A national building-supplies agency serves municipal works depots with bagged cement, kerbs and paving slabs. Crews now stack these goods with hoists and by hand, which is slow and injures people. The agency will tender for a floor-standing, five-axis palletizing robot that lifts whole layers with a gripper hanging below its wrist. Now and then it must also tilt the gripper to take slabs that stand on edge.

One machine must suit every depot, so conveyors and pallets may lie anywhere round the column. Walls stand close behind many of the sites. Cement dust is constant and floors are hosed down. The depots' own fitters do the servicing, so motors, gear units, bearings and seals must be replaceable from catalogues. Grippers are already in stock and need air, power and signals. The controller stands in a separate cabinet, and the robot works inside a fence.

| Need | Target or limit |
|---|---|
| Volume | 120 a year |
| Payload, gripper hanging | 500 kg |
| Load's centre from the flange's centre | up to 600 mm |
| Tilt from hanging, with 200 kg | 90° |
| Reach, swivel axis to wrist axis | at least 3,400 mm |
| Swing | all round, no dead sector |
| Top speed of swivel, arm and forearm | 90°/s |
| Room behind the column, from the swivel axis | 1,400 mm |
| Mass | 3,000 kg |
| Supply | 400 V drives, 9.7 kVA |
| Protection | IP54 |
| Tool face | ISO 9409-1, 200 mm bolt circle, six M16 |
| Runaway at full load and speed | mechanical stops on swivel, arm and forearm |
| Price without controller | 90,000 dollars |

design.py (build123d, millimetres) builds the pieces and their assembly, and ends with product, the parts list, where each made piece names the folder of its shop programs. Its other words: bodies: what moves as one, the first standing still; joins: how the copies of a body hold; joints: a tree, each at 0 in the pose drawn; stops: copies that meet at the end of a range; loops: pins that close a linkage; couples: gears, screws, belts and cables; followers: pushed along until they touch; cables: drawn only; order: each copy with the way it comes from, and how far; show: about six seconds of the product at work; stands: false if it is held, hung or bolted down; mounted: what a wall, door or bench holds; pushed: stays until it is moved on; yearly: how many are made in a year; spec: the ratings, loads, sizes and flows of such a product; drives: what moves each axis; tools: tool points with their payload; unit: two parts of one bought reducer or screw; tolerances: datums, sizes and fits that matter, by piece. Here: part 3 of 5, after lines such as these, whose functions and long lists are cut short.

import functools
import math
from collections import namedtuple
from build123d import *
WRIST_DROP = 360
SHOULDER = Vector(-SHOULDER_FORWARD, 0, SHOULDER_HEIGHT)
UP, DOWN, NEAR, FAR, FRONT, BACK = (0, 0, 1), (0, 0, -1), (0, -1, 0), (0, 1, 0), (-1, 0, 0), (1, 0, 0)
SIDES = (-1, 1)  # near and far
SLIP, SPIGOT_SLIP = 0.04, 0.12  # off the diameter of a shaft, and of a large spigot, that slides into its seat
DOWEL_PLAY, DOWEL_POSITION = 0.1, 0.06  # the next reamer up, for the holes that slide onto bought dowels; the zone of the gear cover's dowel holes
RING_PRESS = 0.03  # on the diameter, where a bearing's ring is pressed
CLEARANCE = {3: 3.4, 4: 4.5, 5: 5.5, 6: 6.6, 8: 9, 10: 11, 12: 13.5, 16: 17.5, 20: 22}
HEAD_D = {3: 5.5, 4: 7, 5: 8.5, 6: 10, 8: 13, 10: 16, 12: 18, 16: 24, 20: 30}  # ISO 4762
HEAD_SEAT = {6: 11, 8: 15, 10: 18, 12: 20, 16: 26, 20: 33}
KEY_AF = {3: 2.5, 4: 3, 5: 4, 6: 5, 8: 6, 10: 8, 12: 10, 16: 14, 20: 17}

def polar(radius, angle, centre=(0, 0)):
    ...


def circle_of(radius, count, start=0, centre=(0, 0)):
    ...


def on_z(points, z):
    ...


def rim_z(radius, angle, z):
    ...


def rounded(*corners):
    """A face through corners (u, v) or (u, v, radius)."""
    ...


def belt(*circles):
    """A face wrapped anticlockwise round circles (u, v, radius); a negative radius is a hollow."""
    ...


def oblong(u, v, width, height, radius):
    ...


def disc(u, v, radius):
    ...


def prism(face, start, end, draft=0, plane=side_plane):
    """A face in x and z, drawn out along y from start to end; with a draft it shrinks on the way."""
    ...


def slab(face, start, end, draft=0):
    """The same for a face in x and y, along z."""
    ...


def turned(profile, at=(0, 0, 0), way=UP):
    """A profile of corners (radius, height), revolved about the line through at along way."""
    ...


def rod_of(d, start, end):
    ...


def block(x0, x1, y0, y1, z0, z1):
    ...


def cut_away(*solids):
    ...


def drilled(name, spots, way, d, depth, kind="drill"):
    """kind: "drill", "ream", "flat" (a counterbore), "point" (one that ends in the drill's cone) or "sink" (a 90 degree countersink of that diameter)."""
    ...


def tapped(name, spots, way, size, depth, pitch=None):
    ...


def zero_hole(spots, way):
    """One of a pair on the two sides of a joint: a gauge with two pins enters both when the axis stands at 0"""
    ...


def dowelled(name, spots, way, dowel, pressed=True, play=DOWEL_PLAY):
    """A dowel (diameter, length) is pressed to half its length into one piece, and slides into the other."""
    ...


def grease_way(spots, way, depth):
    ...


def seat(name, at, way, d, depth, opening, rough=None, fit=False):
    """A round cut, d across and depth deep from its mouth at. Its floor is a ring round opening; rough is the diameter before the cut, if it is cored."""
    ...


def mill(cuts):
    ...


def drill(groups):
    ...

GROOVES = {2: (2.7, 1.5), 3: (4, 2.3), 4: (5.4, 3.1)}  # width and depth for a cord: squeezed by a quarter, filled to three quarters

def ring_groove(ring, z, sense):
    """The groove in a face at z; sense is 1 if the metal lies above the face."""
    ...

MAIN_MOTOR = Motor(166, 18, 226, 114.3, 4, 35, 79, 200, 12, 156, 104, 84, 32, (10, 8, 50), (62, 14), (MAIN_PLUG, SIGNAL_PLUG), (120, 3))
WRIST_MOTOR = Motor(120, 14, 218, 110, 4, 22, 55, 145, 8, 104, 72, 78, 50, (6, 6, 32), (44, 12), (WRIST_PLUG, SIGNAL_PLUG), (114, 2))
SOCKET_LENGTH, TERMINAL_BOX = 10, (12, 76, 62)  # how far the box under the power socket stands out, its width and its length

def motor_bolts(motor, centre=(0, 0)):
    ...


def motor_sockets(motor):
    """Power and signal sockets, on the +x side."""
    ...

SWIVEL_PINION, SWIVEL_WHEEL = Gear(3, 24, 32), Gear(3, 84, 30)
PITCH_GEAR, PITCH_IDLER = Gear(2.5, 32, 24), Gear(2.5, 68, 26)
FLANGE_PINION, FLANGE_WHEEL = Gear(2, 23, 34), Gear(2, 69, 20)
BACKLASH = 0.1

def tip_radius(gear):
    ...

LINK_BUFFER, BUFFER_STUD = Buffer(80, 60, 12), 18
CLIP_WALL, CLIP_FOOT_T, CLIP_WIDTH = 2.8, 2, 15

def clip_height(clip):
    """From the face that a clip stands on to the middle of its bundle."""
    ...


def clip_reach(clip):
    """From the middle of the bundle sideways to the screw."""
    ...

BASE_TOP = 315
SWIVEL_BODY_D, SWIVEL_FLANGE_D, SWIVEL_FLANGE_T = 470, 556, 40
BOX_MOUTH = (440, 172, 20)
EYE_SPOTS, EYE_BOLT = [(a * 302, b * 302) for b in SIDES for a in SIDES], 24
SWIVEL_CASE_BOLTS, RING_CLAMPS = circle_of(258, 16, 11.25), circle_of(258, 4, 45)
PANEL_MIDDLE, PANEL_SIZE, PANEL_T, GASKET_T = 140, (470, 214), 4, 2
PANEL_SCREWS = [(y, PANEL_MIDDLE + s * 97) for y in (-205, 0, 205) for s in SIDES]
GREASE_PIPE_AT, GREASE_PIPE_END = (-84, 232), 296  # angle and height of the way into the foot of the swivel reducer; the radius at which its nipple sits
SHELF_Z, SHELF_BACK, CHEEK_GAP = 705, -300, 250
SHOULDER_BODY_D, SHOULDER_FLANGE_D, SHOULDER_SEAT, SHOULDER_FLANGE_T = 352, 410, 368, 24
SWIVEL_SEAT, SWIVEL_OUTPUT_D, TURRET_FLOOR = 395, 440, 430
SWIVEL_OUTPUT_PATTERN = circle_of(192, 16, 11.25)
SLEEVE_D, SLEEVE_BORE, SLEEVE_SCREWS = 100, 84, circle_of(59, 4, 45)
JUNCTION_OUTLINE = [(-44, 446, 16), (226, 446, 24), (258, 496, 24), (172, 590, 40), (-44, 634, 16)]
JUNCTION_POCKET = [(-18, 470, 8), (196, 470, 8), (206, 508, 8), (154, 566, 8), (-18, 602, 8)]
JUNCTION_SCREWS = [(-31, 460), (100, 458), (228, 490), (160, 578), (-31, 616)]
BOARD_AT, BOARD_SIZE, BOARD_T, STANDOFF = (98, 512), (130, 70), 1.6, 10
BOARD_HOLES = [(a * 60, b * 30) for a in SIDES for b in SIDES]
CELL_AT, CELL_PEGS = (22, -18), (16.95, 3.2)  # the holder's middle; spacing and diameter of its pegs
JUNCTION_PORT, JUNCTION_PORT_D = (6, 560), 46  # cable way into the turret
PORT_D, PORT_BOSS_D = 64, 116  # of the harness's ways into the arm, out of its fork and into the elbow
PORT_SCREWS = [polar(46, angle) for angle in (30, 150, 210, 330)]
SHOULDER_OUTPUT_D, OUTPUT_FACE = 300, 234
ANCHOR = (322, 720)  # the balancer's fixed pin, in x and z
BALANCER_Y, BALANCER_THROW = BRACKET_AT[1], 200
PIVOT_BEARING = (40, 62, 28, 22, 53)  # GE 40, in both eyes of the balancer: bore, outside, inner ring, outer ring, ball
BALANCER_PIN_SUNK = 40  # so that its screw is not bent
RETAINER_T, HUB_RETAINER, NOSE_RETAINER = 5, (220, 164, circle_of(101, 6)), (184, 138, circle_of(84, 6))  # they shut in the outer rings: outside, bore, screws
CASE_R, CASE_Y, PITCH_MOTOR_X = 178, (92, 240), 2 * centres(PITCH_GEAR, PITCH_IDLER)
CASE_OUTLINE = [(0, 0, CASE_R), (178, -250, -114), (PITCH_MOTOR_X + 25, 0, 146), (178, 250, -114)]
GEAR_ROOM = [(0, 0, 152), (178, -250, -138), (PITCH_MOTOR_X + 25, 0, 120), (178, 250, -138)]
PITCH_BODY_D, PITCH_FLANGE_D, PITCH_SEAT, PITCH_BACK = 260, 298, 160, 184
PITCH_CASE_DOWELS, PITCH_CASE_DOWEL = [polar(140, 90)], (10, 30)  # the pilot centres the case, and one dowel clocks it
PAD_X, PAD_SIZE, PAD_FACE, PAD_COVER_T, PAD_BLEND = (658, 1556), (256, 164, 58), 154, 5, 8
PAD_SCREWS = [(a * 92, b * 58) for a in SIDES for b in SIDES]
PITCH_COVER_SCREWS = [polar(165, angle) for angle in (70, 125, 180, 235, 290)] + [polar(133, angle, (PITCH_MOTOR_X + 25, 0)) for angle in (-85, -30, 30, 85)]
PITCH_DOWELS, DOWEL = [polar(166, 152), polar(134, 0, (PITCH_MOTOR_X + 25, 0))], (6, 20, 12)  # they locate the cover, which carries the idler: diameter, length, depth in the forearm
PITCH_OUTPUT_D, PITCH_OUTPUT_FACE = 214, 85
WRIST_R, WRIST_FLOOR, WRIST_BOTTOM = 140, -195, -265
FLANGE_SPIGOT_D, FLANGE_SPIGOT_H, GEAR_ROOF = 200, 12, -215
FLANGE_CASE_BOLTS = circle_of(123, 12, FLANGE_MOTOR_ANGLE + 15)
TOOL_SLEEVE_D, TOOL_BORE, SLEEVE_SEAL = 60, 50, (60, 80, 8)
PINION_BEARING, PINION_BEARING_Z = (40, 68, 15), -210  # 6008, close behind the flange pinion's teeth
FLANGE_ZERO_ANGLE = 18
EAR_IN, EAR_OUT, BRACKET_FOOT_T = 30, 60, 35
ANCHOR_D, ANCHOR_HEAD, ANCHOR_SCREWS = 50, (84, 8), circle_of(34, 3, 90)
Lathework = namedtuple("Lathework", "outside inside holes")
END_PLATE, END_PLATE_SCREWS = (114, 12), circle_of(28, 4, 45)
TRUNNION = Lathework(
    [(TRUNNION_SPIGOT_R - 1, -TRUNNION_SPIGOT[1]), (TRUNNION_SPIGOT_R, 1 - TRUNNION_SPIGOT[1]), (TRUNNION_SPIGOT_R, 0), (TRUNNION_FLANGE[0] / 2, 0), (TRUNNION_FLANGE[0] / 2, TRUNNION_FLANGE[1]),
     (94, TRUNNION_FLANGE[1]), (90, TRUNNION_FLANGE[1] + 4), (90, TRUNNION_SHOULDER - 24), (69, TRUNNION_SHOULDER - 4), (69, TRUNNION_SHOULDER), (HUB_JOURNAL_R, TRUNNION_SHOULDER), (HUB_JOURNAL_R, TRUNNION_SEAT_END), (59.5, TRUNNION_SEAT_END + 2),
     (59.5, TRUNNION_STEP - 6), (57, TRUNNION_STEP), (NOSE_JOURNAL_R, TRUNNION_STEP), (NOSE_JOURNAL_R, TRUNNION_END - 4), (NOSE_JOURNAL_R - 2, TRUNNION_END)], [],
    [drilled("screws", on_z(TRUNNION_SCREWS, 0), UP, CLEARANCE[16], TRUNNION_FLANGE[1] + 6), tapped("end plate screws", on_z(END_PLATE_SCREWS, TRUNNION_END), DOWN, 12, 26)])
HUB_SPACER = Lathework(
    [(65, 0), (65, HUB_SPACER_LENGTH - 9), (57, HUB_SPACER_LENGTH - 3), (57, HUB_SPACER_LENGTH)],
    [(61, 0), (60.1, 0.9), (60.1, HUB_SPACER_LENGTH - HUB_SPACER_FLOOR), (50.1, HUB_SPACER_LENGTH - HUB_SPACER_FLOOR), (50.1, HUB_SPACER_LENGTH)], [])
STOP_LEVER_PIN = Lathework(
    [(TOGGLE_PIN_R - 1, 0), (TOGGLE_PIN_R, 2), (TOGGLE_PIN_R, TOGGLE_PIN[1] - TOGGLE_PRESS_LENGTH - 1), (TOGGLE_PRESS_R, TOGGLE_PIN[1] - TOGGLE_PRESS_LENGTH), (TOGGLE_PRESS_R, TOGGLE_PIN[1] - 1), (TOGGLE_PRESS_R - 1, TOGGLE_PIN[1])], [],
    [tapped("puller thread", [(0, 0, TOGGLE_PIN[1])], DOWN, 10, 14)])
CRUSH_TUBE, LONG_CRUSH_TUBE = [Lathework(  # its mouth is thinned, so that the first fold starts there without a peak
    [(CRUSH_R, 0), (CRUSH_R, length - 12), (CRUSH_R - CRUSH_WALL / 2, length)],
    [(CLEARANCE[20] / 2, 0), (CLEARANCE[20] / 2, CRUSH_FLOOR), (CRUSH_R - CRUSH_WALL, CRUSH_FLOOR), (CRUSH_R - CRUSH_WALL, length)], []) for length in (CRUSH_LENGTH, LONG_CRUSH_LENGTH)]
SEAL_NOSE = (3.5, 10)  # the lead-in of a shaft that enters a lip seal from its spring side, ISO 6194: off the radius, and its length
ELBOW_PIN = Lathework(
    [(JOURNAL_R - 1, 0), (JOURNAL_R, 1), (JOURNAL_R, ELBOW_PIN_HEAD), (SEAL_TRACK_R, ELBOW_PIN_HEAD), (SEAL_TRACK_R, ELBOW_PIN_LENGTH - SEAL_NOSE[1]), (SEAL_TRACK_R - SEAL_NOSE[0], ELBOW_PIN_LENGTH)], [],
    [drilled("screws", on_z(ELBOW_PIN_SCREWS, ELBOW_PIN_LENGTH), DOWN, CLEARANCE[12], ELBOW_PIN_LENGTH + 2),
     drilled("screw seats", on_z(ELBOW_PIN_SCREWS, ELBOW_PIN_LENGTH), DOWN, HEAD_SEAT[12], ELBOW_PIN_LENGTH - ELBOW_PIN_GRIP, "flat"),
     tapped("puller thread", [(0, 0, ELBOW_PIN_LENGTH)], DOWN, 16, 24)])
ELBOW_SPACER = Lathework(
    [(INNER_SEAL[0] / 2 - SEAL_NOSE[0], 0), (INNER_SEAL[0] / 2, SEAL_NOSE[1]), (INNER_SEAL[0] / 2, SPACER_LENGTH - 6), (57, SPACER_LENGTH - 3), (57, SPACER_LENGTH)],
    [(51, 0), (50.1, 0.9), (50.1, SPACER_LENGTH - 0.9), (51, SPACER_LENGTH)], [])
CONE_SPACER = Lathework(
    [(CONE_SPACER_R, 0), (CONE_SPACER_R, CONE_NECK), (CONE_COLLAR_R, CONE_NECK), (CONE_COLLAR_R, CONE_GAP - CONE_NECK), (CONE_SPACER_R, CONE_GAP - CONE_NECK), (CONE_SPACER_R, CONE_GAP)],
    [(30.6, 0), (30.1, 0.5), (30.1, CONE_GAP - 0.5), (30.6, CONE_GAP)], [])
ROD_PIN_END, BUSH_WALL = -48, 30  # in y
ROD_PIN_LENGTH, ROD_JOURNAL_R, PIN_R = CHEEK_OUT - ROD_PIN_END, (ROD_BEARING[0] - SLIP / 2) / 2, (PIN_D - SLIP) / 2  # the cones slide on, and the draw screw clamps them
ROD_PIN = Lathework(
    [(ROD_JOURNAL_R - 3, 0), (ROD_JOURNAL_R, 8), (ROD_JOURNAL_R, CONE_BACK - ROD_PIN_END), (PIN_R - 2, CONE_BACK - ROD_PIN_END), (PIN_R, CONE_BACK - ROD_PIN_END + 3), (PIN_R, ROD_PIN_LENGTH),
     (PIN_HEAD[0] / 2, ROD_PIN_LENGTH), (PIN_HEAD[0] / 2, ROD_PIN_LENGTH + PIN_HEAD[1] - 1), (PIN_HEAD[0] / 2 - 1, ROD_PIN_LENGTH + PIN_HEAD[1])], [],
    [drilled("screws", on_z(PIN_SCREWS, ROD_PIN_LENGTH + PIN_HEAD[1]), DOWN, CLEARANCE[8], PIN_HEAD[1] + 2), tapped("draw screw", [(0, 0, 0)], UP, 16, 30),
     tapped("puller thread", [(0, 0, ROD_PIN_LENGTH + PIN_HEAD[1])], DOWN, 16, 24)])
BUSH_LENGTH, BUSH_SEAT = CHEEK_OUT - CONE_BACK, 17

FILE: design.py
PIN_BUSH = Lathework(
    [(PIN_R - 2, 0), (PIN_R, 3), (PIN_R, BUSH_LENGTH - 1), (PIN_R - 1, BUSH_LENGTH)],
    [(ROD_JOURNAL_R + 1, 0), (ROD_JOURNAL_R + SLIP / 2, 1), (ROD_JOURNAL_R + SLIP / 2, BUSH_LENGTH - BUSH_WALL), (CLEARANCE[16] / 2, BUSH_LENGTH - BUSH_WALL),
     (CLEARANCE[16] / 2, BUSH_LENGTH - BUSH_SEAT), (HEAD_SEAT[16] / 2, BUSH_LENGTH - BUSH_SEAT), (HEAD_SEAT[16] / 2, BUSH_LENGTH)], [])
# The balancer's pins clamp the inner rings of its bearings
PIVOT_R, PIVOT_HALF, ANCHOR_R = (PIVOT_BEARING[0] - SLIP / 2) / 2, PIVOT_BEARING[2] / 2, (ANCHOR_D - SLIP) / 2
STUB_HEAD = BALANCER_PIN_SUNK - 0.5 + PIVOT_BEARING[2]
STUB_LENGTH = STUB_HEAD + 8
BALANCER_STUB = Lathework(
    [(PIVOT_R - 1, 0), (PIVOT_R, 2), (PIVOT_R, STUB_HEAD), (24, STUB_HEAD), (24, STUB_LENGTH - 1), (23, STUB_LENGTH)], [],
    [drilled("screw", [(0, 0, STUB_LENGTH)], DOWN, CLEARANCE[16], STUB_LENGTH + 2)])
ANCHOR_PIN_END, ANCHOR_BUSH_WALL, ANCHOR_BUSH_SEAT = -32, 26, 13
ANCHOR_SHOULDER, ANCHOR_PIN_LENGTH, ANCHOR_BUSH_LENGTH = PIVOT_HALF - ANCHOR_PIN_END, EAR_OUT - ANCHOR_PIN_END, EAR_OUT - PIVOT_HALF
ANCHOR_PIN = Lathework(
    [(PIVOT_R - 2, 0), (PIVOT_R, 5), (PIVOT_R, ANCHOR_SHOULDER), (ANCHOR_R - 1, ANCHOR_SHOULDER), (ANCHOR_R, ANCHOR_SHOULDER + 2), (ANCHOR_R, ANCHOR_PIN_LENGTH),
     (ANCHOR_HEAD[0] / 2, ANCHOR_PIN_LENGTH), (ANCHOR_HEAD[0] / 2, ANCHOR_PIN_LENGTH + ANCHOR_HEAD[1] - 1), (ANCHOR_HEAD[0] / 2 - 1, ANCHOR_PIN_LENGTH + ANCHOR_HEAD[1])], [],
    [drilled("screws", on_z(ANCHOR_SCREWS, ANCHOR_PIN_LENGTH + ANCHOR_HEAD[1]), DOWN, CLEARANCE[6], ANCHOR_HEAD[1] + 2), tapped("draw screw", [(0, 0, 0)], UP, 12, 24)])
ANCHOR_BUSH = Lathework(
    [(ANCHOR_R - 1, 0), (ANCHOR_R, 2), (ANCHOR_R, ANCHOR_BUSH_LENGTH - 1), (ANCHOR_R - 1, ANCHOR_BUSH_LENGTH)],
    [(PIVOT_R + 0.5, 0), (PIVOT_R + SLIP / 2, 0.5), (PIVOT_R + SLIP / 2, ANCHOR_BUSH_LENGTH - ANCHOR_BUSH_WALL), (CLEARANCE[12] / 2, ANCHOR_BUSH_LENGTH - ANCHOR_BUSH_WALL),
     (CLEARANCE[12] / 2, ANCHOR_BUSH_LENGTH - ANCHOR_BUSH_SEAT), (HEAD_SEAT[12] / 2, ANCHOR_BUSH_LENGTH - ANCHOR_BUSH_SEAT), (HEAD_SEAT[12] / 2, ANCHOR_BUSH_LENGTH)], [])
SLEEVE_LENGTH, SLEEVE_COLLAR, SLEEVE_R = 266, (136, 12), (SLEEVE_D - SPIGOT_SLIP) / 2
SLEEVE_TOP, SLEEVE_RECESS = SLEEVE_LENGTH + SLEEVE_COLLAR[1], (100, 7)  # for its grommet
SLEEVE_RING, SLEEVE_RING_Z = (95, 3), SLEEVE_LENGTH - 9  # an O-ring seals it in the roof of the gear room
SLEEVE_GROOVE_WIDTH, SLEEVE_GROOVE_D = GROOVES[SLEEVE_RING[1]][0], SLEEVE_D - 2 * GROOVES[SLEEVE_RING[1]][1]

SWIVEL_SLEEVE = Lathework(
    [(SLEEVE_R - SEAL_NOSE[0], 0), (SLEEVE_R, SEAL_NOSE[1]), (SLEEVE_R, SLEEVE_LENGTH), (SLEEVE_COLLAR[0] / 2, SLEEVE_LENGTH), (SLEEVE_COLLAR[0] / 2, SLEEVE_TOP)],
    [(SLEEVE_BORE / 2 + 2, 0), (SLEEVE_BORE / 2, 2), (SLEEVE_BORE / 2, SLEEVE_TOP - SLEEVE_RECESS[1]), (SLEEVE_RECESS[0] / 2, SLEEVE_TOP - SLEEVE_RECESS[1]), (SLEEVE_RECESS[0] / 2, SLEEVE_TOP)],
    [drilled("screws", on_z(SLEEVE_SCREWS, SLEEVE_TOP), DOWN, CLEARANCE[6], SLEEVE_COLLAR[1] + 2)])
FLANGE_R, FLANGE_T, FLANGE_RECESS, FLANGE_OUTPUT_D, FLANGE_REGISTER = 125, 28, (125, 6), 176, 5  # tool face to ISO 9409-1-200-6-M16
FLANGE_OUTPUT_BOLTS, FLANGE_SCREW_SEAT, TOOL_COLLAR = circle_of(74, 12, 15), 11, (68, 3)
FLANGE_DOWEL_AT, FLANGE_DOWEL = polar(74, 90), (8, 20)
TOOL_FLANGE = Lathework(
    [(FLANGE_R - 2, 0), (FLANGE_R, 2), (FLANGE_R, FLANGE_T - 1), (FLANGE_R - 1, FLANGE_T)],
    [(FLANGE_RECESS[0] / 2 + 1, 0), (FLANGE_RECESS[0] / 2, 1), (FLANGE_RECESS[0] / 2, FLANGE_RECESS[1]), (TOOL_COLLAR[0] / 2 + 0.5, FLANGE_RECESS[1]), (TOOL_COLLAR[0] / 2 + 0.5, FLANGE_RECESS[1] + TOOL_COLLAR[1]),
     (TOOL_SLEEVE_D / 2, FLANGE_RECESS[1] + TOOL_COLLAR[1]), (TOOL_SLEEVE_D / 2, FLANGE_T - FLANGE_REGISTER), (FLANGE_OUTPUT_D / 2, FLANGE_T - FLANGE_REGISTER), (FLANGE_OUTPUT_D / 2, FLANGE_T - 1), (FLANGE_OUTPUT_D / 2 + 1, FLANGE_T)],
    [drilled("output screws", on_z(FLANGE_OUTPUT_BOLTS, 0), UP, CLEARANCE[10], FLANGE_T), drilled("output screw seats", on_z(FLANGE_OUTPUT_BOLTS, 0), UP, HEAD_SEAT[10], FLANGE_SCREW_SEAT, "flat"),
     tapped("tool screws", on_z(circle_of(100, 6), 0), UP, 16, FLANGE_T + 4), drilled("tool dowel", on_z([polar(100, 30)], 0), UP, 12, FLANGE_T + 3, "ream"),
     dowelled("output dowel", on_z([FLANGE_DOWEL_AT], FLANGE_T - FLANGE_REGISTER), DOWN, FLANGE_DOWEL), zero_hole(*rim_z(FLANGE_R, FLANGE_ZERO_ANGLE, FLANGE_T / 2))])
TOOL_SLEEVE_LENGTH, TOOL_SLEEVE_R, PRESS = 160, TOOL_SLEEVE_D / 2, 0.08
TOOL_SLEEVE = Lathework(
    [(TOOL_COLLAR[0] / 2, 0), (TOOL_COLLAR[0] / 2, TOOL_COLLAR[1]), (TOOL_SLEEVE_R + PRESS / 2, TOOL_COLLAR[1]), (TOOL_SLEEVE_R + PRESS / 2, 17), (TOOL_SLEEVE_R - SLIP / 2, 18), (TOOL_SLEEVE_R - SLIP / 2, TOOL_SLEEVE_LENGTH - 4), (TOOL_SLEEVE_R - 2, TOOL_SLEEVE_LENGTH)],
    [(TOOL_BORE / 2 + 1.5, 0), (TOOL_BORE / 2, 1.5), (TOOL_BORE / 2, TOOL_SLEEVE_LENGTH - 1.5), (TOOL_BORE / 2 + 1.5, TOOL_SLEEVE_LENGTH)], [])
IDLER_BEARING, IDLER_Y, IDLER_SPIGOT = (25, 47, 12), 204, (20, 8)  # two 6005
IDLER_NOSE, CIRCLIP, CIRCLIP_GROOVE = 4, (23.9, 1.2), 1.3  # DIN 471 25 x 1.2
IDLER_COLLAR, IDLER_JOURNAL_R, IDLER_BORE = IDLER_NOSE + 2 * IDLER_BEARING[2], (IDLER_BEARING[0] + RING_PRESS / 3) / 2, IDLER_BEARING[1] - RING_PRESS / 2
IDLER_FOOT = IDLER_NOSE + CASE_Y[1] - IDLER_Y
IDLER_PIN = Lathework(
    [(12, 0), (IDLER_JOURNAL_R, 0.5), (IDLER_JOURNAL_R, IDLER_COLLAR), (15, IDLER_COLLAR), (15, IDLER_FOOT), ((IDLER_SPIGOT[0] - SLIP) / 2, IDLER_FOOT), ((IDLER_SPIGOT[0] - SLIP) / 2, IDLER_FOOT + IDLER_SPIGOT[1] - 1.5), (IDLER_SPIGOT[0] / 2 - 0.5, IDLER_FOOT + IDLER_SPIGOT[1] - 1)], [],
    [tapped("screw", [(0, 0, IDLER_FOOT + IDLER_SPIGOT[1] - 1)], DOWN, 10, 20)])


def lathe_blank(work):
    ends = [(0, work.outside[0][1]), (0, work.outside[-1][1])]
    return turned(work.outside + (work.inside or ends)[::-1])


def make_turned(work):
    with BuildPart() as piece:
        add(lathe_blank(work))
        drill(work.holes)
    return piece.part


def make_trunnion():
    return make_turned(TRUNNION)


def make_hub_spacer():
    return make_turned(HUB_SPACER)


def make_stop_lever_pin():
    return make_turned(STOP_LEVER_PIN)


def make_crush_tube():
    return make_turned(CRUSH_TUBE)


def make_long_crush_tube():
    return make_turned(LONG_CRUSH_TUBE)


def make_elbow_pin():
    return make_turned(ELBOW_PIN)


def make_elbow_spacer():
    return make_turned(ELBOW_SPACER)


def make_cone_spacer():
    return make_turned(CONE_SPACER)


def make_rod_pin():
    return make_turned(ROD_PIN)


def make_pin_bush():
    return make_turned(PIN_BUSH)


def make_balancer_pin():
    return make_turned(BALANCER_STUB)


def make_anchor_pin():
    return make_turned(ANCHOR_PIN)


def make_anchor_bush():
    return make_turned(ANCHOR_BUSH)


def make_swivel_sleeve():
    with BuildPart() as sleeve:
        add(make_turned(SWIVEL_SLEEVE))
        with BuildSketch(Plane.XY.offset(SLEEVE_RING_Z)):
            Circle(SLEEVE_D)
            Circle(SLEEVE_GROOVE_D / 2, mode=Mode.SUBTRACT)
        extrude(amount=SLEEVE_GROOVE_WIDTH / 2, both=True, mode=Mode.SUBTRACT)
    return sleeve.part


def make_tool_flange():
    return make_turned(TOOL_FLANGE)


def make_tool_sleeve():
    return make_turned(TOOL_SLEEVE)


def make_idler_pin():
    with BuildPart() as pin:
        add(make_turned(IDLER_PIN))
        with BuildSketch(Plane.XY.offset(IDLER_NOSE)):
            Circle(IDLER_BEARING[0])
            Circle(CIRCLIP[0] / 2, mode=Mode.SUBTRACT)
        extrude(amount=-CIRCLIP_GROOVE, mode=Mode.SUBTRACT)
    return pin.part


# ---------------------------------------------------------------- Gears, with the teeth from z = 0
KEYWAY = {10: (5, 3.3), 6: (3.5, 2.8)}  # DIN 6885: depth in the shaft and in the hub
Pinion = namedtuple("Pinion", "gear motor length hub set_screw screw_z")
SWIVEL_PINION_HUB = Pinion(SWIVEL_PINION, MAIN_MOTOR, 66, 60, 8, 54)
PITCH_GEAR_HUB = Pinion(PITCH_GEAR, WRIST_MOTOR, 44, 44, 6, 36)
FLANGE_PINION_HUB = Pinion(FLANGE_PINION, WRIST_MOTOR, 88, PINION_BEARING[0] + RING_PRESS / 3, 0, 0)  # its own bearing carries and locates it
Wheel = namedtuple("Wheel", "gear bore shaft recess screws screw")
SWIVEL_WHEEL_HUB = Wheel(SWIVEL_WHEEL, 106, 148, 5, circle_of(63.5, 6), 8)
FLANGE_WHEEL_HUB = Wheel(FLANGE_WHEEL, 64, 96, 4, circle_of(40, 6), 6)


def pinion_blank(hub):
    tip, bore, wide = tip_radius(hub.gear), hub.motor.shaft / 2, hub.gear.width
    return Lathework([(tip, 0), (tip, wide), (hub.hub / 2, wide), (hub.hub / 2, hub.length - 1), (hub.hub / 2 - 1, hub.length)], [(bore + 0.5, 0), (bore, 0.5), (bore, hub.length - 0.5), (bore + 0.5, hub.length)],
                     [tapped("set screw", [(0, hub.hub / 2, hub.screw_z)], NEAR, hub.set_screw, hub.hub / 2 - bore + 4)] if hub.set_screw else [])


def wheel_blank(hub):
    tip, wide = tip_radius(hub.gear), hub.gear.width
    return Lathework([(tip, 0), (tip, wide)], [(hub.shaft / 2 + 0.5, 0), (hub.shaft / 2, 0.5), (hub.shaft / 2, hub.recess), (hub.bore / 2, hub.recess), (hub.bore / 2, wide)],
                     [drilled("screws", on_z(hub.screws, wide), DOWN, CLEARANCE[hub.screw], wide)])


IDLER_BLANK = Lathework([(tip_radius(PITCH_IDLER), 0), (tip_radius(PITCH_IDLER), PITCH_IDLER.width)],
                        [(IDLER_BORE / 2 + 0.5, 0), (IDLER_BORE / 2, 0.5), (IDLER_BORE / 2, 2 * IDLER_BEARING[2]), (21.5, 2 * IDLER_BEARING[2]), (21.5, PITCH_IDLER.width)],
                        [drilled("lightening holes", on_z(circle_of(50, 6), PITCH_IDLER.width), DOWN, 25, PITCH_IDLER.width + 2)])


def tooth_gaps(gear):
    """The gaps between involute teeth of 20 degrees; a tooth stands on +x."""
    pitch_r = gear.module * gear.teeth / 2
    base, root, tip = pitch_r * math.cos(math.radians(20)), pitch_r - 1.25 * gear.module, tip_radius(gear) + 0.5
    involute = lambda r: math.degrees(math.tan(t := math.acos(min(base / r, 1))) - t)
    half_gap = lambda r: 90 / gear.teeth + math.degrees(BACKLASH / 2 / pitch_r) - involute(pitch_r) + involute(r)
    start = max(base, root)
    radii = [start + (tip - start) * k / 4 for k in range(5)]
    flanks = [[Vector(polar(r, s * half_gap(r))) for r in radii] for s in SIDES]
    feet = [Vector(polar(root, s * half_gap(start))) for s in SIDES]
    edges = [*map(Edge.make_spline, flanks), Edge.make_line(flanks[0][-1], flanks[1][-1]), Edge.make_line(*feet), *[Edge.make_line(foot, flank[0]) for foot, flank in zip(feet, flanks) if start > root]]
    gap = Solid.extrude(Pos(0, 0, -1) * Face(Wire(edges)), (0, 0, gear.width + 2))
    return [Rot(0, 0, (k + 0.5) * 360 / gear.teeth) * gap for k in range(gear.teeth)]


def make_gear(blank, gear, motor=None):
    with BuildPart() as wheel:
        add(lathe_blank(blank))
        cut_away(*tooth_gaps(gear))
        if motor:
            wide = motor.key[0]
            cut_away(block(0, motor.shaft / 2 + KEYWAY[wide][1], -wide / 2, wide / 2, -1, 100))
        drill(blank.holes)
    return wheel.part


def make_swivel_pinion():
    return make_gear(pinion_blank(SWIVEL_PINION_HUB), SWIVEL_PINION, MAIN_MOTOR)


def make_swivel_wheel():
    return make_gear(wheel_blank(SWIVEL_WHEEL_HUB), SWIVEL_WHEEL)


def make_pitch_gear():
    return make_gear(pinion_blank(PITCH_GEAR_HUB), PITCH_GEAR, WRIST_MOTOR)


def make_pitch_idler():
    return make_gear(IDLER_BLANK, PITCH_IDLER)


def make_flange_pinion():
    return make_gear(pinion_blank(FLANGE_PINION_HUB), FLANGE_PINION, WRIST_MOTOR)


def make_flange_wheel():
    return make_gear(wheel_blank(FLANGE_WHEEL_HUB), FLANGE_WHEEL)


# ---------------------------------------------------------------- Covers and the board, lying on z = 0
COVER_T, PITCH_COVER_T, PITCH_COVER_EDGE = 3, 18, 4
*CONNECTOR_Y, AIR_INLET_Y = [185 - 74 * k for k in range(6)]  # two connectors for the main motors, one each for the wrist motors, the encoders and the tool, then the air
CONNECTOR_CUTOUT, UNION_THREAD, TOOL_SOCKET_THREAD = (36, 112), 22, 16  # heavy-duty connectors, size 24B
SERVICE_SOCKET, SERVICE_AIR = (-30, 0), (30, 0)  # on the far cover behind the wrist
UNION_OPENING = (SERVICE_AIR, UNION_THREAD + 0.5)
CONNECTOR_SCREWS = [(a * 16, b * 65) for a in SIDES for b in SIDES]
PANEL_HOLES = [tapped("connector screws", [(y + u, v, PANEL_T) for y in CONNECTOR_Y for u, v in CONNECTOR_SCREWS], DOWN, 4, PANEL_T + 2)]
PAD_COVER_HOLES = [drilled("countersinks", on_z(PAD_SCREWS, PAD_COVER_T), DOWN, 11.2, 0, "sink")]
SERVICE_COVER_HOLES = [*PAD_COVER_HOLES, tapped("tool socket", on_z([SERVICE_SOCKET], PAD_COVER_T), DOWN, TOOL_SOCKET_THREAD, PAD_COVER_T + 3, 1.5)]
PITCH_COVER_OUTLINE = [(u, v, r - 4) for u, v, r in CASE_OUTLINE]
PITCH_PORTS = [(0, 118), (0, -118)]  # grease nipple and drain
PITCH_COVER_CORD, PITCH_COVER_GROOVE = 3, [(u, v, r + 5) for u, v, r in GEAR_ROOM]  # an O-ring round the gear room, inside the screws
PITCH_COVER_DOWELS = drilled("dowel holes", [(x, -z, 0) for x, z in PITCH_DOWELS], UP, DOWEL[0] + DOWEL_PLAY, DOWEL[1] - DOWEL[2] + 3, "ream")
PITCH_COVER_HOLES = [
    drilled("cover screws", on_z(PITCH_COVER_SCREWS, PITCH_COVER_T), DOWN, CLEARANCE[6], PITCH_COVER_T + 2),
    drilled("idler screw", [(PITCH_MOTOR_X / 2, 0, PITCH_COVER_T)], DOWN, CLEARANCE[10], PITCH_COVER_T + 2),
    tapped("grease ports", on_z(PITCH_PORTS, PITCH_COVER_T), DOWN, 10, PITCH_COVER_T + 2, 1),
]
GROMMET_T, GROMMET_SQUEEZE, GROMMET_SLIT, CLAMP_RING_T = 8, 1, 0.6, 3
MAIN_CABLE, WRIST_CABLE, TRUNK_CABLE, ENCODER_CABLE, TOOL_CABLE, AIR_HOSE = 16, 12, 12, 6, 10, 12
SLEEVE_CABLES, SLEEVE_LANE_R = (MAIN_CABLE, WRIST_CABLE, MAIN_CABLE, AIR_HOSE, MAIN_CABLE, TRUNK_CABLE, WRIST_CABLE, TOOL_CABLE), 29
ARM_CABLES, ARM_LANE_R = (WRIST_CABLE, ENCODER_CABLE, WRIST_CABLE, ENCODER_CABLE, AIR_HOSE, TOOL_CABLE), 17


def sleeve_lanes(radius):
    return [*circle_of(radius, len(SLEEVE_CABLES) - 1, 64), (0, 0)]


def arm_lanes(radius):
    return circle_of(radius, len(ARM_CABLES))


JUNCTION_LANES = [*[(polar(15, 10 + 40 * k), ENCODER_CABLE) for k in range(5)], ((0, -11), TRUNK_CABLE)]
IDLER_SEAT = seat("idler pin seat", (PITCH_MOTOR_X / 2, 0, 0), UP, *IDLER_SPIGOT, 0, fit=True)


def make_connector_panel():
    with BuildPart() as panel:
        with BuildSketch():
            RectangleRounded(*PANEL_SIZE, 10)
            with Locations(*[(y, 0) for y in CONNECTOR_Y]):
                RectangleRounded(*CONNECTOR_CUTOUT, 3, mode=Mode.SUBTRACT)
            with Locations((AIR_INLET_Y, 0)):
                Circle(UNION_THREAD / 2 + 0.25, mode=Mode.SUBTRACT)
            with Locations(*[(y, z - PANEL_MIDDLE) for y, z in PANEL_SCREWS]):
                Circle(CLEARANCE[6] / 2, mode=Mode.SUBTRACT)
        extrude(amount=PANEL_T)
        drill(PANEL_HOLES)
    return panel.part


def make_panel_gasket():
    with BuildPart() as gasket:
        with BuildSketch():
            RectangleRounded(*PANEL_SIZE, 10)
            RectangleRounded(*BOX_MOUTH, mode=Mode.SUBTRACT)
            with Locations(*[(y, z - PANEL_MIDDLE) for y, z in PANEL_SCREWS]):
                Circle(CLEARANCE[6] / 2, mode=Mode.SUBTRACT)
        extrude(amount=GASKET_T)
    return gasket.part


def make_grommet(d, holes, screws=()):
    """A rubber disc with holes (spot, diameter); each is slit to the rim, so that a cable goes in with its plugs on and is gripped when the disc is squeezed."""
    with BuildPart() as grommet:
        with BuildSketch():
            Circle(d / 2)
            for spot, size in holes:
                with Locations(spot):
                    Circle(size / 2, mode=Mode.SUBTRACT)
                    Rectangle(d, GROMMET_SLIT, math.degrees(math.atan2(spot[1], spot[0])) if any(spot) else 90, (Align.MIN, Align.CENTER), Mode.SUBTRACT)
            for spot in screws:
                with Locations(spot):
                    Circle(CLEARANCE[6] / 2, mode=Mode.SUBTRACT)
        extrude(amount=GROMMET_T)
    return grommet.part


def make_sleeve_grommet():
    return make_grommet(SLEEVE_RECESS[0], zip(sleeve_lanes(SLEEVE_LANE_R), SLEEVE_CABLES))


def make_arm_grommet():
    return make_grommet(PORT_BOSS_D - 4, zip(arm_lanes(ARM_LANE_R), ARM_CABLES), PORT_SCREWS)


def make_junction_grommet():
    return make_grommet(JUNCTION_PORT_D + 2, JUNCTION_LANES)


def make_clamp_ring(d, bore, screws, thickness=CLAMP_RING_T):
    """It squeezes a grommet, or shuts in a bearing."""
    with BuildPart() as ring:
        with BuildSketch():
            Circle(d / 2)
            Circle(bore / 2, mode=Mode.SUBTRACT)
            with Locations(*screws):
                Circle(CLEARANCE[6] / 2, mode=Mode.SUBTRACT)
        extrude(amount=thickness)
    return ring.part


def make_sleeve_clamp_ring():
    return make_clamp_ring(SLEEVE_COLLAR[0], SLEEVE_BORE, SLEEVE_SCREWS)


def make_arm_clamp_ring():
    return make_clamp_ring(PORT_BOSS_D - 4, PORT_D - 4, PORT_SCREWS)


def make_hub_retainer():
    return make_clamp_ring(*HUB_RETAINER, RETAINER_T)


def make_nose_retainer():
    return make_clamp_ring(*NOSE_RETAINER, RETAINER_T)


def make_end_plate():
    with BuildPart() as plate:
        with BuildSketch():
            Circle(END_PLATE[0] / 2)
            with Locations(*END_PLATE_SCREWS):
                Circle(CLEARANCE[12] / 2, mode=Mode.SUBTRACT)
        extrude(amount=END_PLATE[1])
    return plate.part


def make_junction_gasket():
    with BuildPart() as gasket:
        with BuildSketch():
            add(rounded(*JUNCTION_OUTLINE))
            add(rounded(*JUNCTION_POCKET), mode=Mode.SUBTRACT)
            with Locations(*JUNCTION_SCREWS):
                Circle(CLEARANCE[6] / 2, mode=Mode.SUBTRACT)
        extrude(amount=GASKET_T, dir=UP)
    return gasket.part


def make_junction_cover():
    with BuildPart() as cover:
        with BuildSketch():
            add(rounded(*JUNCTION_OUTLINE))
            with Locations(*JUNCTION_SCREWS):
                Circle(CLEARANCE[6] / 2, mode=Mode.SUBTRACT)
        extrude(amount=COVER_T, dir=UP)
    return cover.part


def make_pad_cover(holes, openings=()):
    with BuildPart() as cover:
        with BuildSketch():
            RectangleRounded(*PAD_SIZE)
            for spot, d in [*[(spot, CLEARANCE[5]) for spot in PAD_SCREWS], *openings]:
                with Locations(spot):
                    Circle(d / 2, mode=Mode.SUBTRACT)
        extrude(amount=PAD_COVER_T)
        drill(holes)
    return cover.part


def make_oblong_cover():
    return make_pad_cover(PAD_COVER_HOLES)


def make_service_cover():
    return make_pad_cover(SERVICE_COVER_HOLES, [UNION_OPENING])


def make_pitch_cover():
    with BuildPart() as cover:
        extrude(belt(*PITCH_COVER_OUTLINE), PITCH_COVER_T, dir=UP)
        chamfer(cover.edges().group_by(Axis.Z)[-1], PITCH_COVER_EDGE)
        width, depth = GROOVES[PITCH_COVER_CORD]
        with BuildSketch():
            add(belt(*[(u, v, r + width / 2) for u, v, r in PITCH_COVER_GROOVE]))
            add(belt(*[(u, v, r - width / 2) for u, v, r in PITCH_COVER_GROOVE]), mode=Mode.SUBTRACT)
        extrude(amount=depth, dir=UP, mode=Mode.SUBTRACT)
        mill([IDLER_SEAT])
        drill([PITCH_COVER_DOWELS, *PITCH_COVER_HOLES])
    return cover.part


def make_junction_board():
    with BuildPart() as board:
        with BuildSketch():
            Rectangle(*BOARD_SIZE)
            with Locations(*BOARD_HOLES):
                Circle(4.3 / 2, mode=Mode.SUBTRACT)
            with Locations(CELL_AT), GridLocations(CELL_PEGS[0], 0, 2, 1):
                Circle(CELL_PEGS[1] / 2, mode=Mode.SUBTRACT)
        extrude(amount=BOARD_T)
    return board.part


# ---------------------------------------------------------------- Bought: servo motors, with the flange on z = 0 and the shaft toward -z
RUN = 0.1  # between the turning and the standing parts of a bought unit
BRAKE_LENGTH, END_SHIELD = 34, 14
MOTOR_CLIP_TAP = tapped("clip screw", [(19, -WRIST_MOTOR.side / 2, 130)], FAR, 6, 9)._replace(depth=10)  # on the wrist motors


def motor_stack(motor):
    """Where the windings begin and end."""
    return motor.flange + 6, motor.length - END_SHIELD - BRAKE_LENGTH - 4


def motor_bearing_levels(motor):
    return motor.flange - motor.bearing[1], motor.length - motor.bearing[1]


def make_motor_frame(motor, holes=(), square_cap=False):
    top, shaft = motor.length + motor.cap_height, motor.shaft / 2 + RUN
    with BuildPart() as frame:
        with BuildSketch():
            RectangleRounded(motor.side + 4, motor.side + 4, 8)
            with Locations(*motor_bolts(motor)):
                Circle(CLEARANCE[motor.bolt] / 2, mode=Mode.SUBTRACT)
        extrude(amount=motor.flange)
        with BuildSketch(Plane.XY.offset(motor.flange)):
            Rectangle(motor.side, motor.side)
            with PolarLocations(motor.bolt_circle / 2 + 15, 4, 45):
                SlotCenterToCenter(30, HEAD_SEAT[motor.bolt], mode=Mode.SUBTRACT)
        extrude(amount=motor.length - motor.flange)
        chamfer(frame.faces().sort_by(Axis.Z)[-1].edges().filter_by(lambda e: e.length > motor.side / 2), 3)
        add([turned([(0, -motor.pilot_height), (motor.pilot / 2 - 0.6, -motor.pilot_height), ((motor.pilot - SLIP) / 2, 0.6 - motor.pilot_height), ((motor.pilot - SLIP) / 2, 0), (0, 0)]),
             slab(oblong(0, 0, motor.cap, motor.cap, 8), motor.length, top) if square_cap else turned([(0, motor.length), (motor.cap / 2, motor.length), (motor.cap / 2, top, 6), (0, top)]),
             prism(oblong(0, motor_sockets(motor)[0][2], *TERMINAL_BOX[1:], 6), motor.side / 2, motor.side / 2 + TERMINAL_BOX[0], plane=Plane.YZ.offset),
             *[rod_of(plug[0], Vector(at) - (6, 0, 0), Vector(at) + (SOCKET_LENGTH, 0, 0)) for at, plug in zip(motor_sockets(motor), motor.plugs)]])
        cut_away(turned([(0, -10), (shaft, -10), (shaft, motor.flange), (motor.stator / 2, motor.flange), (motor.stator / 2, motor.length - END_SHIELD), (shaft, motor.length - END_SHIELD), (shaft, motor.length),
                         (motor.cap / 2 - 8, motor.length), (motor.cap / 2 - 8, top - 4), (0, top - 4)]))
        cut_away(*[rod_of(motor.bearing[0], (0, 0, z), (0, 0, z + motor.bearing[1])) for z in motor_bearing_levels(motor)], ring_groove(motor.ring, 0, 1))
        drill(holes)
    return frame.part


def make_ring(outside, bore, z0, z1):
    with BuildPart() as ring:
        with BuildSketch(Plane.XY.offset(z0)):
            Circle(outside / 2)
            Circle(bore / 2, mode=Mode.SUBTRACT)
        extrude(amount=z1 - z0)
    return ring.part


def make_motor_stator(motor):
    return make_ring(motor.stator, motor.rotor + 1.6, *motor_stack(motor))


def make_motor_brake(motor):
    return make_ring(motor.stator - 12, motor.shaft + 2 * RUN, motor.length - END_SHIELD - BRAKE_LENGTH, motor.length - END_SHIELD)


def make_motor_bearing(motor):
    return make_ring(motor.bearing[0], motor.shaft + 2 * RUN, 0, motor.bearing[1])


def make_motor_encoder(motor):
    return make_ring(motor.cap - 20, 10 + 2 * RUN, motor.length, motor.length + 22)


def key_solid(motor, end):
    """The parallel key near a shaft's end at z = end."""
    wide, high, long = motor.key
    floor = motor.shaft / 2 - KEYWAY[wide][0]
    return prism(oblong(0, end + 3 + long / 2, wide, long, wide / 2 - 0.01), floor, floor + high, plane=Plane.YZ.offset)


def make_motor_rotor(motor):
    r, (start, end) = (motor.shaft - SLIP / 2) / 2, motor_stack(motor)
    with BuildPart() as rotor:
        add(turned([(0, -motor.shaft_length), (r - 1, -motor.shaft_length), (r, 1 - motor.shaft_length), (r, start), (motor.rotor / 2, start), (motor.rotor / 2, end), (r, end), (r, motor.length - 1), (5, motor.length - 1), (5, motor.length + 20), (0, motor.length + 20)]))
        cut_away(key_solid(motor, -motor.shaft_length))
    return rotor.part


def make_key(motor):
    with BuildPart() as key:
        add(key_solid(motor, 0))
    return key.part


def make_plug(plug):
    thread, d, length = plug
    with BuildPart() as shell:
        add(turned([(thread / 2, 0), (d / 2, 0), (d / 2, 16), (d / 2 - 2, 17), (d / 2 - 2, length - 8), (d / 2 - 4, length), (0, length), (0, SOCKET_LENGTH - 2), (thread / 2, SOCKET_LENGTH - 2)]))
    return shell.part


# ---------------------------------------------------------------- Bought: cycloidal reducers, with the case's seat on z = 0 and the input toward +z
SHOULDER_OUTPUT_Z, SHOULDER_SCREW_Z = (OUTPUT_FACE - SHOULDER_SEAT, 30), -4
SWIVEL_OUTPUT_TOP, SWIVEL_GEAR_Z = SWIVEL_SEAT - BASE_TOP, 405
PITCH_OUTPUT_Z, PITCH_SCREW_Z, PITCH_GEAR_Y = (PITCH_OUTPUT_FACE - PITCH_SEAT, PITCH_BACK - PITCH_SEAT), 8, 230
FLANGE_CASE_LENGTH, FLANGE_CASE_GRIP, FLANGE_GEAR_Z = 65, 45, -243
FLANGE_OUTPUT_FACE = FLANGE_T - FLANGE_REGISTER - WRIST_DROP - WRIST_BOTTOM
SWIVEL_INPUT_TOP = SWIVEL_GEAR_Z + SWIVEL_WHEEL_HUB.recess - BASE_TOP
FLANGE_INPUT_TOP = FLANGE_GEAR_Z + FLANGE_WHEEL_HUB.recess - WRIST_BOTTOM

SWIVEL_OUTPUT_FOOT, SWIVEL_SLEEVE_SEAL = -92, (SLEEVE_D, 150, 12)  # the seal closes the grease room round the sleeve's foot
# A second lip seal closes the turning gap at the bottom, under the grease way; it runs on a skirt of the output and lies on a lip of the case
SWIVEL_FOOT_SEAL, SWIVEL_FOOT_SEAL_Z, SWIVEL_SKIRT_TOP, SWIVEL_SKIRT_WALL, SWIVEL_CASE_LIP = (400, SWIVEL_OUTPUT_D + 2 * RUN, 16), -104, -81, 15, (7, 4)
SWIVEL_RING, PITCH_RING, FLANGE_CASE_RING, TOOL_RING = (335, 4), (262, 2), (208, 3), (110, 3)
SHOULDER_OUTER_RING, SHOULDER_INNER_RING, PITCH_OUTPUT_RING = (276, 3), (206, 3), (196, 2)  # in the output faces, round the screws that come through from the grease
GREASE_PIPE_LENGTH = 64
SWIVEL_GREASE_PORT = grease_way(*rim_z(GREASE_PIPE_END - GREASE_PIPE_LENGTH, GREASE_PIPE_AT[0], GREASE_PIPE_AT[1] - BASE_TOP), 14)
SWIVEL_OUTPUT_TAPS = tapped("turret screws", on_z(SWIVEL_OUTPUT_PATTERN, SWIVEL_OUTPUT_TOP), DOWN, 20, 36)
PITCH_CASE_DOWEL_HOLES = dowelled("dowel hole", [(x, -z, 0) for x, z in PITCH_CASE_DOWELS], UP, PITCH_CASE_DOWEL, pressed=False, play=2 * DOWEL_PLAY)
SWIVEL_INPUT_TAPS = tapped("gear screws", on_z(SWIVEL_WHEEL_HUB.screws, SWIVEL_INPUT_TOP), DOWN, 8, 18)
FLANGE_OUTPUT_TAPS = tapped("flange screws", on_z(FLANGE_OUTPUT_BOLTS, FLANGE_OUTPUT_FACE), UP, 10, 22)
FLANGE_INPUT_TAPS = tapped("gear screws", on_z(FLANGE_WHEEL_HUB.screws, FLANGE_INPUT_TOP), DOWN, 6, 12)


Journal = namedtuple("Journal", "d ball rows seal seal_z")  # an output in its case: two rows of balls, and a lip seal (outside, width)
SWIVEL_JOURNAL = Journal(SWIVEL_OUTPUT_D, 18, (-68, 10), (476, 16), SWIVEL_FLANGE_T - 16)
SHOULDER_JOURNAL = Journal(SHOULDER_OUTPUT_D, 18, (-88, -22), (330, 14), CHEEK_GAP - SHOULDER_SEAT)
PITCH_JOURNAL = Journal(PITCH_OUTPUT_D, 14, (-34, -3), (238, 12), -58)
FLANGE_JOURNAL = Journal(FLANGE_OUTPUT_D, 12, (-38, -6), (200, 10), -FLANGE_CASE_LENGTH)


def ball_circle(journal):
    return journal.d / 2 - journal.ball / 4


def raceways(journal):
    return [Pos(0, 0, z) * Solid.make_torus(ball_circle(journal), journal.ball / 2 + RUN) for z in journal.rows]


def case_rooms(journal):
    return [*raceways(journal), rod_of(journal.seal[0], (0, 0, journal.seal_z), (0, 0, journal.seal_z + journal.seal[1]))]


def make_ball_row(journal):
    """The balls of a main bearing in their cage."""
    r = ball_circle(journal)
    with BuildPart() as row:
        add(turned([(r - 2, -1), (r + 2, -1), (r + 2, 1), (r - 2, 1)]))
        with PolarLocations(r, round(math.pi * r / journal.ball)):
            Sphere(journal.ball / 2)
    return row.part


def make_reducer_seal(journal):
    return make_shaft_seal(journal.d - SPIGOT_SLIP, *journal.seal)


def input_collar(d, play=0):
    return turned([(d / 2 - 2, -30 - play), (d / 2 + 6 + play, -30 - play), (d / 2 + 6 + play, -18 + play), (d / 2 - 2, -18 + play)])


def make_reducer_part(profile, holes, rooms=(), shaft=0):
    with BuildPart() as part:
        add(turned(profile))
        if shaft:
            add(input_collar(shaft))
        if rooms:
            cut_away(*rooms)
        drill(holes)
    return part.part


def make_reducer_case(journal, body_d, body_length, flange_d, flange_t, bolts, bolt, *grooves, pilot=None, ports=()):
    inner, body = journal.d / 2 + RUN, (body_d - SPIGOT_SLIP) / 2
    profile = [(inner, -body_length), (body - 4, -body_length), (body - 3, -36), (body, -33), (body, 0), (flange_d / 2, 0), (flange_d / 2, flange_t)]
    if pilot:
        r, top = (pilot[0] - SPIGOT_SLIP) / 2, flange_t + pilot[1]
        profile += [(r, flange_t), (r, top - 1), (r - 1, top)]
    profile.append((inner, profile[-1][1]))
    return make_reducer_part(profile, [drilled("case screws", on_z(bolts, flange_t), DOWN, CLEARANCE[bolt], flange_t), *ports], [*case_rooms(journal), *grooves])


def make_swivel_case():
    bore, (wide, high) = SWIVEL_FOOT_SEAL[1], SWIVEL_CASE_LIP
    with BuildPart() as case:
        add(make_reducer_case(SWIVEL_JOURNAL, SWIVEL_BODY_D, high - SWIVEL_FOOT_SEAL_Z, SWIVEL_FLANGE_D, SWIVEL_FLANGE_T, SWIVEL_CASE_BOLTS, 16, ports=SWIVEL_GREASE_PORT))
        add(make_ring(bore + wide, bore - 2 * wide, SWIVEL_FOOT_SEAL_Z - high, SWIVEL_FOOT_SEAL_Z))
    return case.part


def make_reducer_output(journal, span, bore, bore_floor, bolts, bolt, screw_z, *rings):
    r, (z0, z1) = (journal.d - SPIGOT_SLIP) / 2, span
    profile = [(0, z0), (r - 1, z0), (r, z0 + 1), (r, z1), (bore / 2 + RUN, z1), (bore / 2 + RUN, bore_floor), (0, bore_floor)]
    holes = [drilled("output screws", on_z(bolts, z1), DOWN, CLEARANCE[bolt], z1 - z0 + 1), drilled("seats", on_z(bolts, z1), DOWN, HEAD_SEAT[bolt], z1 - screw_z)]
    return make_reducer_part(profile, holes, [input_collar(bore, RUN), *raceways(journal), *[ring_groove(ring, z0, 1) for ring in rings]])


def tube_profile(d, bore, z0, z1):
    return [(bore / 2, z0), (d / 2 - 1, z0), (d / 2, z0 + 1), (d / 2, z1 - 1), (d / 2 - 1, z1), (bore / 2, z1)]


def make_hollow_output(journal, hub, z0, z1, holes, *seats):
    return make_reducer_part(tube_profile(journal.d - SPIGOT_SLIP, hub.shaft + 2 * RUN, z0, z1), holes, [input_collar(hub.shaft, RUN), *raceways(journal), *seats])


def make_swivel_output():
    _, outside, width = SWIVEL_SLEEVE_SEAL
    seal_seat = rod_of(outside, (0, 0, SWIVEL_OUTPUT_FOOT), (0, 0, SWIVEL_OUTPUT_FOOT + width))
    skirt, foot = SWIVEL_FOOT_SEAL[0], SWIVEL_FOOT_SEAL_Z - 2
    steps = [make_ring(SWIVEL_BODY_D, skirt, foot, SWIVEL_SKIRT_TOP), rod_of(skirt - 2 * SWIVEL_SKIRT_WALL, (0, 0, foot), (0, 0, SWIVEL_OUTPUT_FOOT))]
    return make_hollow_output(SWIVEL_JOURNAL, SWIVEL_WHEEL_HUB, foot, SWIVEL_OUTPUT_TOP, [SWIVEL_OUTPUT_TAPS], seal_seat, *steps, ring_groove(SWIVEL_RING, SWIVEL_OUTPUT_TOP, -1))


def make_flange_output():
    dowel = dowelled("dowel hole", on_z([FLANGE_DOWEL_AT], FLANGE_OUTPUT_FACE), UP, FLANGE_DOWEL, pressed=False)
    return make_hollow_output(FLANGE_JOURNAL, FLANGE_WHEEL_HUB, FLANGE_OUTPUT_FACE, 10, [FLANGE_OUTPUT_TAPS, dowel], ring_groove(TOOL_RING, FLANGE_OUTPUT_FACE, 1))


def make_hollow_input(hub, z0, z1, taps):
    return make_reducer_part(tube_profile(hub.shaft - SLIP, hub.bore, z0, z1), [taps], shaft=hub.shaft)


def make_shoulder_input():
    bore, wide = MAIN_MOTOR.shaft / 2, MAIN_MOTOR.key[0]
    with BuildPart() as shaft:
        add(turned([(0, -60), (35, -60), (35, 62), (bore + 1, 62), (bore, 61), (bore, -4), (0, -4)]))
        add(input_collar(70))
        cut_away(block(0, bore + KEYWAY[wide][1], -wide / 2, wide / 2, -4, 70))
    return shaft.part


def make_pitch_input():
    r, end = (WRIST_MOTOR.shaft - SLIP / 2) / 2, PITCH_GEAR_Y - PITCH_SEAT - 4
    with BuildPart() as shaft:
        add(turned([(0, -40), (20, -40), (20, PITCH_GEAR_Y - PITCH_GEAR_HUB.length - PITCH_SEAT), (r, PITCH_GEAR_Y - PITCH_GEAR_HUB.length - PITCH_SEAT), (r, end - 1), (r - 1, end), (0, end)]))
        add(input_collar(40))
        cut_away(Rot(180, 0, 0) * key_solid(WRIST_MOTOR, -end))
    return shaft.part


def make_flange_case():
    inner, spigot, low = FLANGE_OUTPUT_D / 2 + RUN, (FLANGE_SPIGOT_D - SPIGOT_SLIP) / 2, -FLANGE_CASE_LENGTH
    profile = [(inner, low), (WRIST_R - 3, low), (WRIST_R, low + 3), (WRIST_R, -1), (WRIST_R - 1, 0), (spigot, 0), (spigot, FLANGE_SPIGOT_H - 1), (spigot - 1, FLANGE_SPIGOT_H), (inner, FLANGE_SPIGOT_H)]
    holes = [drilled("case screws", on_z(FLANGE_CASE_BOLTS, low), UP, CLEARANCE[10], FLANGE_CASE_LENGTH), drilled("seats", on_z(FLANGE_CASE_BOLTS, low), UP, HEAD_SEAT[10], FLANGE_CASE_LENGTH - FLANGE_CASE_GRIP)]
    return make_reducer_part(profile, holes, [*case_rooms(FLANGE_JOURNAL), ring_groove(FLANGE_CASE_RING, 0, -1)])


# ---------------------------------------------------------------- Bought: balancer, from its fixed pin along x
BALANCER_LENGTH = math.dist(ANCHOR, (SHOULDER.X, SHOULDER.Z)) - BALANCER_THROW
BALANCER_D, BALANCER_BODY, BALANCER_ROD_D = 100, (80, 468), 28
PISTON_D, JACKET = 50, (56, 88)  # the gas ahead of the piston is open to a jacket of three times its volume, so that the pull rises little
PIVOT_EYE_R, PIVOT_EYE_WIDTH = 44, 24


def pivot_eye(x):
    return prism(disc(x, 0, PIVOT_EYE_R) - disc(x, 0, (PIVOT_BEARING[1] - RING_PRESS / 2) / 2), -PIVOT_EYE_WIDTH / 2, PIVOT_EYE_WIDTH / 2)


def make_balancer_cylinder():
    (start, end), gland, (inner, outer) = BALANCER_BODY, BALANCER_ROD_D / 2 + RUN, [d / 2 for d in JACKET]
    floor, head = start + 14, end - 26
    with BuildPart() as cylinder:
        add(turned([(0, 38), (12, 38), (26, 52), (26, start), (BALANCER_D / 2, start, 12), (BALANCER_D / 2, end, 6), (gland, end), (gland, head),
                    (outer, head), (outer, floor), (inner, floor), (inner, head - 10), (PISTON_D / 2, head - 10), (PISTON_D / 2, floor), (0, floor)], way=BACK))
        add(pivot_eye(0))
    return cylinder.part


def make_balancer_rod():
    start, piston, eye = BALANCER_BODY[0] + 20, PISTON_D / 2 - RUN, BALANCER_LENGTH - PIVOT_EYE_R
    with BuildPart() as rod:
        add(turned([(0, start), (piston, start), (piston, start + 24), (BALANCER_ROD_D / 2, start + 24), (BALANCER_ROD_D / 2, eye), (10, eye + 6), (0, eye + 6)], way=BACK))
        add(pivot_eye(BALANCER_LENGTH))
    return rod.part


def make_pivot_ring(outer):
    """A ring of a spherical plain bearing, about its middle."""
    bore, outside, inner_width, outer_width, ball = PIVOT_BEARING
    with BuildPart() as ring:
        if outer:
            Cylinder(outside / 2, outer_width)
            Sphere(ball / 2 + RUN / 2, mode=Mode.SUBTRACT)
        else:
            Sphere(ball / 2)
            Cylinder(ball, inner_width, mode=Mode.INTERSECT)
            Cylinder(bore / 2, ball, mode=Mode.SUBTRACT)
    return ring.part


# ---------------------------------------------------------------- Bought: standard parts
def hex_socket(across, top, depth):
    with BuildSketch(Plane.XY.offset(top)) as socket:
        RegularPolygon(across / 2, 6, major_radius=False)
    extrude(socket.sketch, -depth, mode=Mode.SUBTRACT)


def shank(size, length):
    return [(0, -length), (size / 2 - 0.6, -length), (size / 2, 0.6 - length)]


@functools.cache
def make_cap_screw(size, length):
    """ISO 4762."""
    head = HEAD_D[size] / 2
    with BuildPart() as screw:
        add(turned([*shank(size, length), (size / 2, 0), (head, 0), (head, 0.9 * size), (head - 0.1 * size, size), (0, size)]))
        hex_socket(KEY_AF[size], size, 0.55 * size)
    return screw.part


def make_countersunk_screw(size, length):
    """ISO 10642."""
    with BuildPart() as screw:
        add(turned([*shank(size, length), (size / 2, -0.62 * size), (1.12 * size, 0), (0, 0)]))
        hex_socket(0.6 * size, 0, 0.4 * size)
    return screw.part


def make_set_screw(size, length):
    """ISO 4026."""
    with BuildPart() as screw:
        add(turned([*shank(size, length), (size / 2, 0), (0, 0)]))
        hex_socket(size / 2, 0, size / 2)
    return screw.part


def make_eye_bolt():
    """DIN 580, M24."""
    with BuildPart() as bolt:
        add(turned([*shank(EYE_BOLT, 36), (EYE_BOLT / 2, 0), (25, 0), (25, 8), (6, 18), (0, 18)]))
        with Locations(Location((0, 0, 46), (90, 0, 0))):
            Torus(35, 10)
    return bolt.part


def make_grease_pipe():
    """An extension for a grease nipple, M10 x 1 at both ends."""
    with BuildPart() as pipe:
        add(turned([(2, -7), (4.4, -7), (5, -6.4), (5, 0), (6.5, 0), (6.5, GREASE_PIPE_LENGTH), (5, GREASE_PIPE_LENGTH), (5, GREASE_PIPE_LENGTH - 8), (2, GREASE_PIPE_LENGTH - 8)]))
        hex_socket(6, GREASE_PIPE_LENGTH - 8, 6)
    return pipe.part


def make_grease_nipple():
    """DIN 71412 A, M10 x 1."""
    with BuildPart() as nipple:
        with BuildSketch():
            RegularPolygon(5.5, 6, major_radius=False)
        extrude(amount=4)
        add(turned([*shank(10, 5.5), (5, 0), (2.5, 4), (2.4, 6.5), (3.25, 8), (2, 10.5), (0, 10.5)]))
    return nipple.part


def make_drain_plug():
    """DIN 908, M10 x 1."""
    with BuildPart() as plug:
        add(turned([*shank(10, 8), (5, 0), (7, 0), (7, 3), (0, 3)]))
        hex_socket(5, 3, 5)
    return plug.part


def make_buffer(size):
    with BuildPart() as buffer:
        add(turned([*shank(size.stud, BUFFER_STUD), (size.stud / 2, 0), (size.d / 2, 0), (size.d / 2, size.height, 6), (0, size.height)]))
    return buffer.part


def make_clip(clip):
    """DIN 3016 with its rubber liner, about its screw; the bundle runs along y"""
    reach, height = clip_reach(clip), clip_height(clip)
    with BuildPart() as band:
        with BuildSketch(Plane.XZ):
            Rectangle(CLIP_WIDTH / 2, CLIP_FOOT_T, align=Align.MIN)
            Rectangle(reach, CLIP_FOOT_T, align=(Align.MAX, Align.MIN))
            with Locations((-reach, height)):
                Circle(height)
                Circle(clip / 2, mode=Mode.SUBTRACT)
        extrude(amount=CLIP_WIDTH / 2, both=True)
        drill([drilled("screw", [(0, 0, CLIP_FOOT_T)], DOWN, 6.4, CLIP_FOOT_T + 1)])
    return band.part


def hexagon(across, height):
    with BuildSketch() as outline:
        RegularPolygon(across / 2, 6, major_radius=False)
    extrude(outline.sketch, height)


UNION_LENGTH, UNION_NUT_T, SOCKET_THREAD_LENGTH = 20, 5, 8


def make_air_union():
    """A bulkhead union with a push-in socket for the hose at each end."""
    hose, tail = AIR_HOSE / 2 + 0.1, -UNION_LENGTH - 6
    with BuildPart() as union:
        hexagon(27, 6)
        add(turned([(0, tail), (8, tail), (8, -UNION_LENGTH), (UNION_THREAD / 2, -UNION_LENGTH), (UNION_THREAD / 2, 0), (10, 6), (10, 16), (8, 16), (8, 20), (0, 20)]))
        cut_away(turned([(0, tail), (hose, tail), (hose, tail + 20), (4.5, tail + 20), (4.5, 0), (hose, 0), (hose, 20), (0, 20)]))
    return union.part


def make_union_nut():
    with BuildPart() as nut:
        hexagon(27, UNION_NUT_T)
        cut_away(rod_of(UNION_THREAD, (0, 0, 0), (0, 0, UNION_NUT_T)))
    return nut.part


def make_tool_socket():
    """IEC 61076-2-101, M12, coding A."""
    with BuildPart() as socket:
        hexagon(19, 4)
        add(turned([*shank(TOOL_SOCKET_THREAD, SOCKET_THREAD_LENGTH), (TOOL_SOCKET_THREAD / 2, 0), (7.5, 4), (7.5, 13), (6, 13), (6, 4), (4.2, 4), (4.2, 12.5), (0, 12.5)]))
        drill([drilled("contacts", on_z([*circle_of(2.75, 4, 45), (0, 0)], 12.5), DOWN, 1.1, 8)])
    return socket.part


def make_standoff():
    with BuildPart() as standoff:
        with BuildSketch():
            RegularPolygon(3.5, 6, major_radius=False)
            Circle(2, mode=Mode.SUBTRACT)
        extrude(amount=STANDOFF)
        add(turned([*shank(4, 7), (2, 3), (0, 3)]))
    return standoff.part
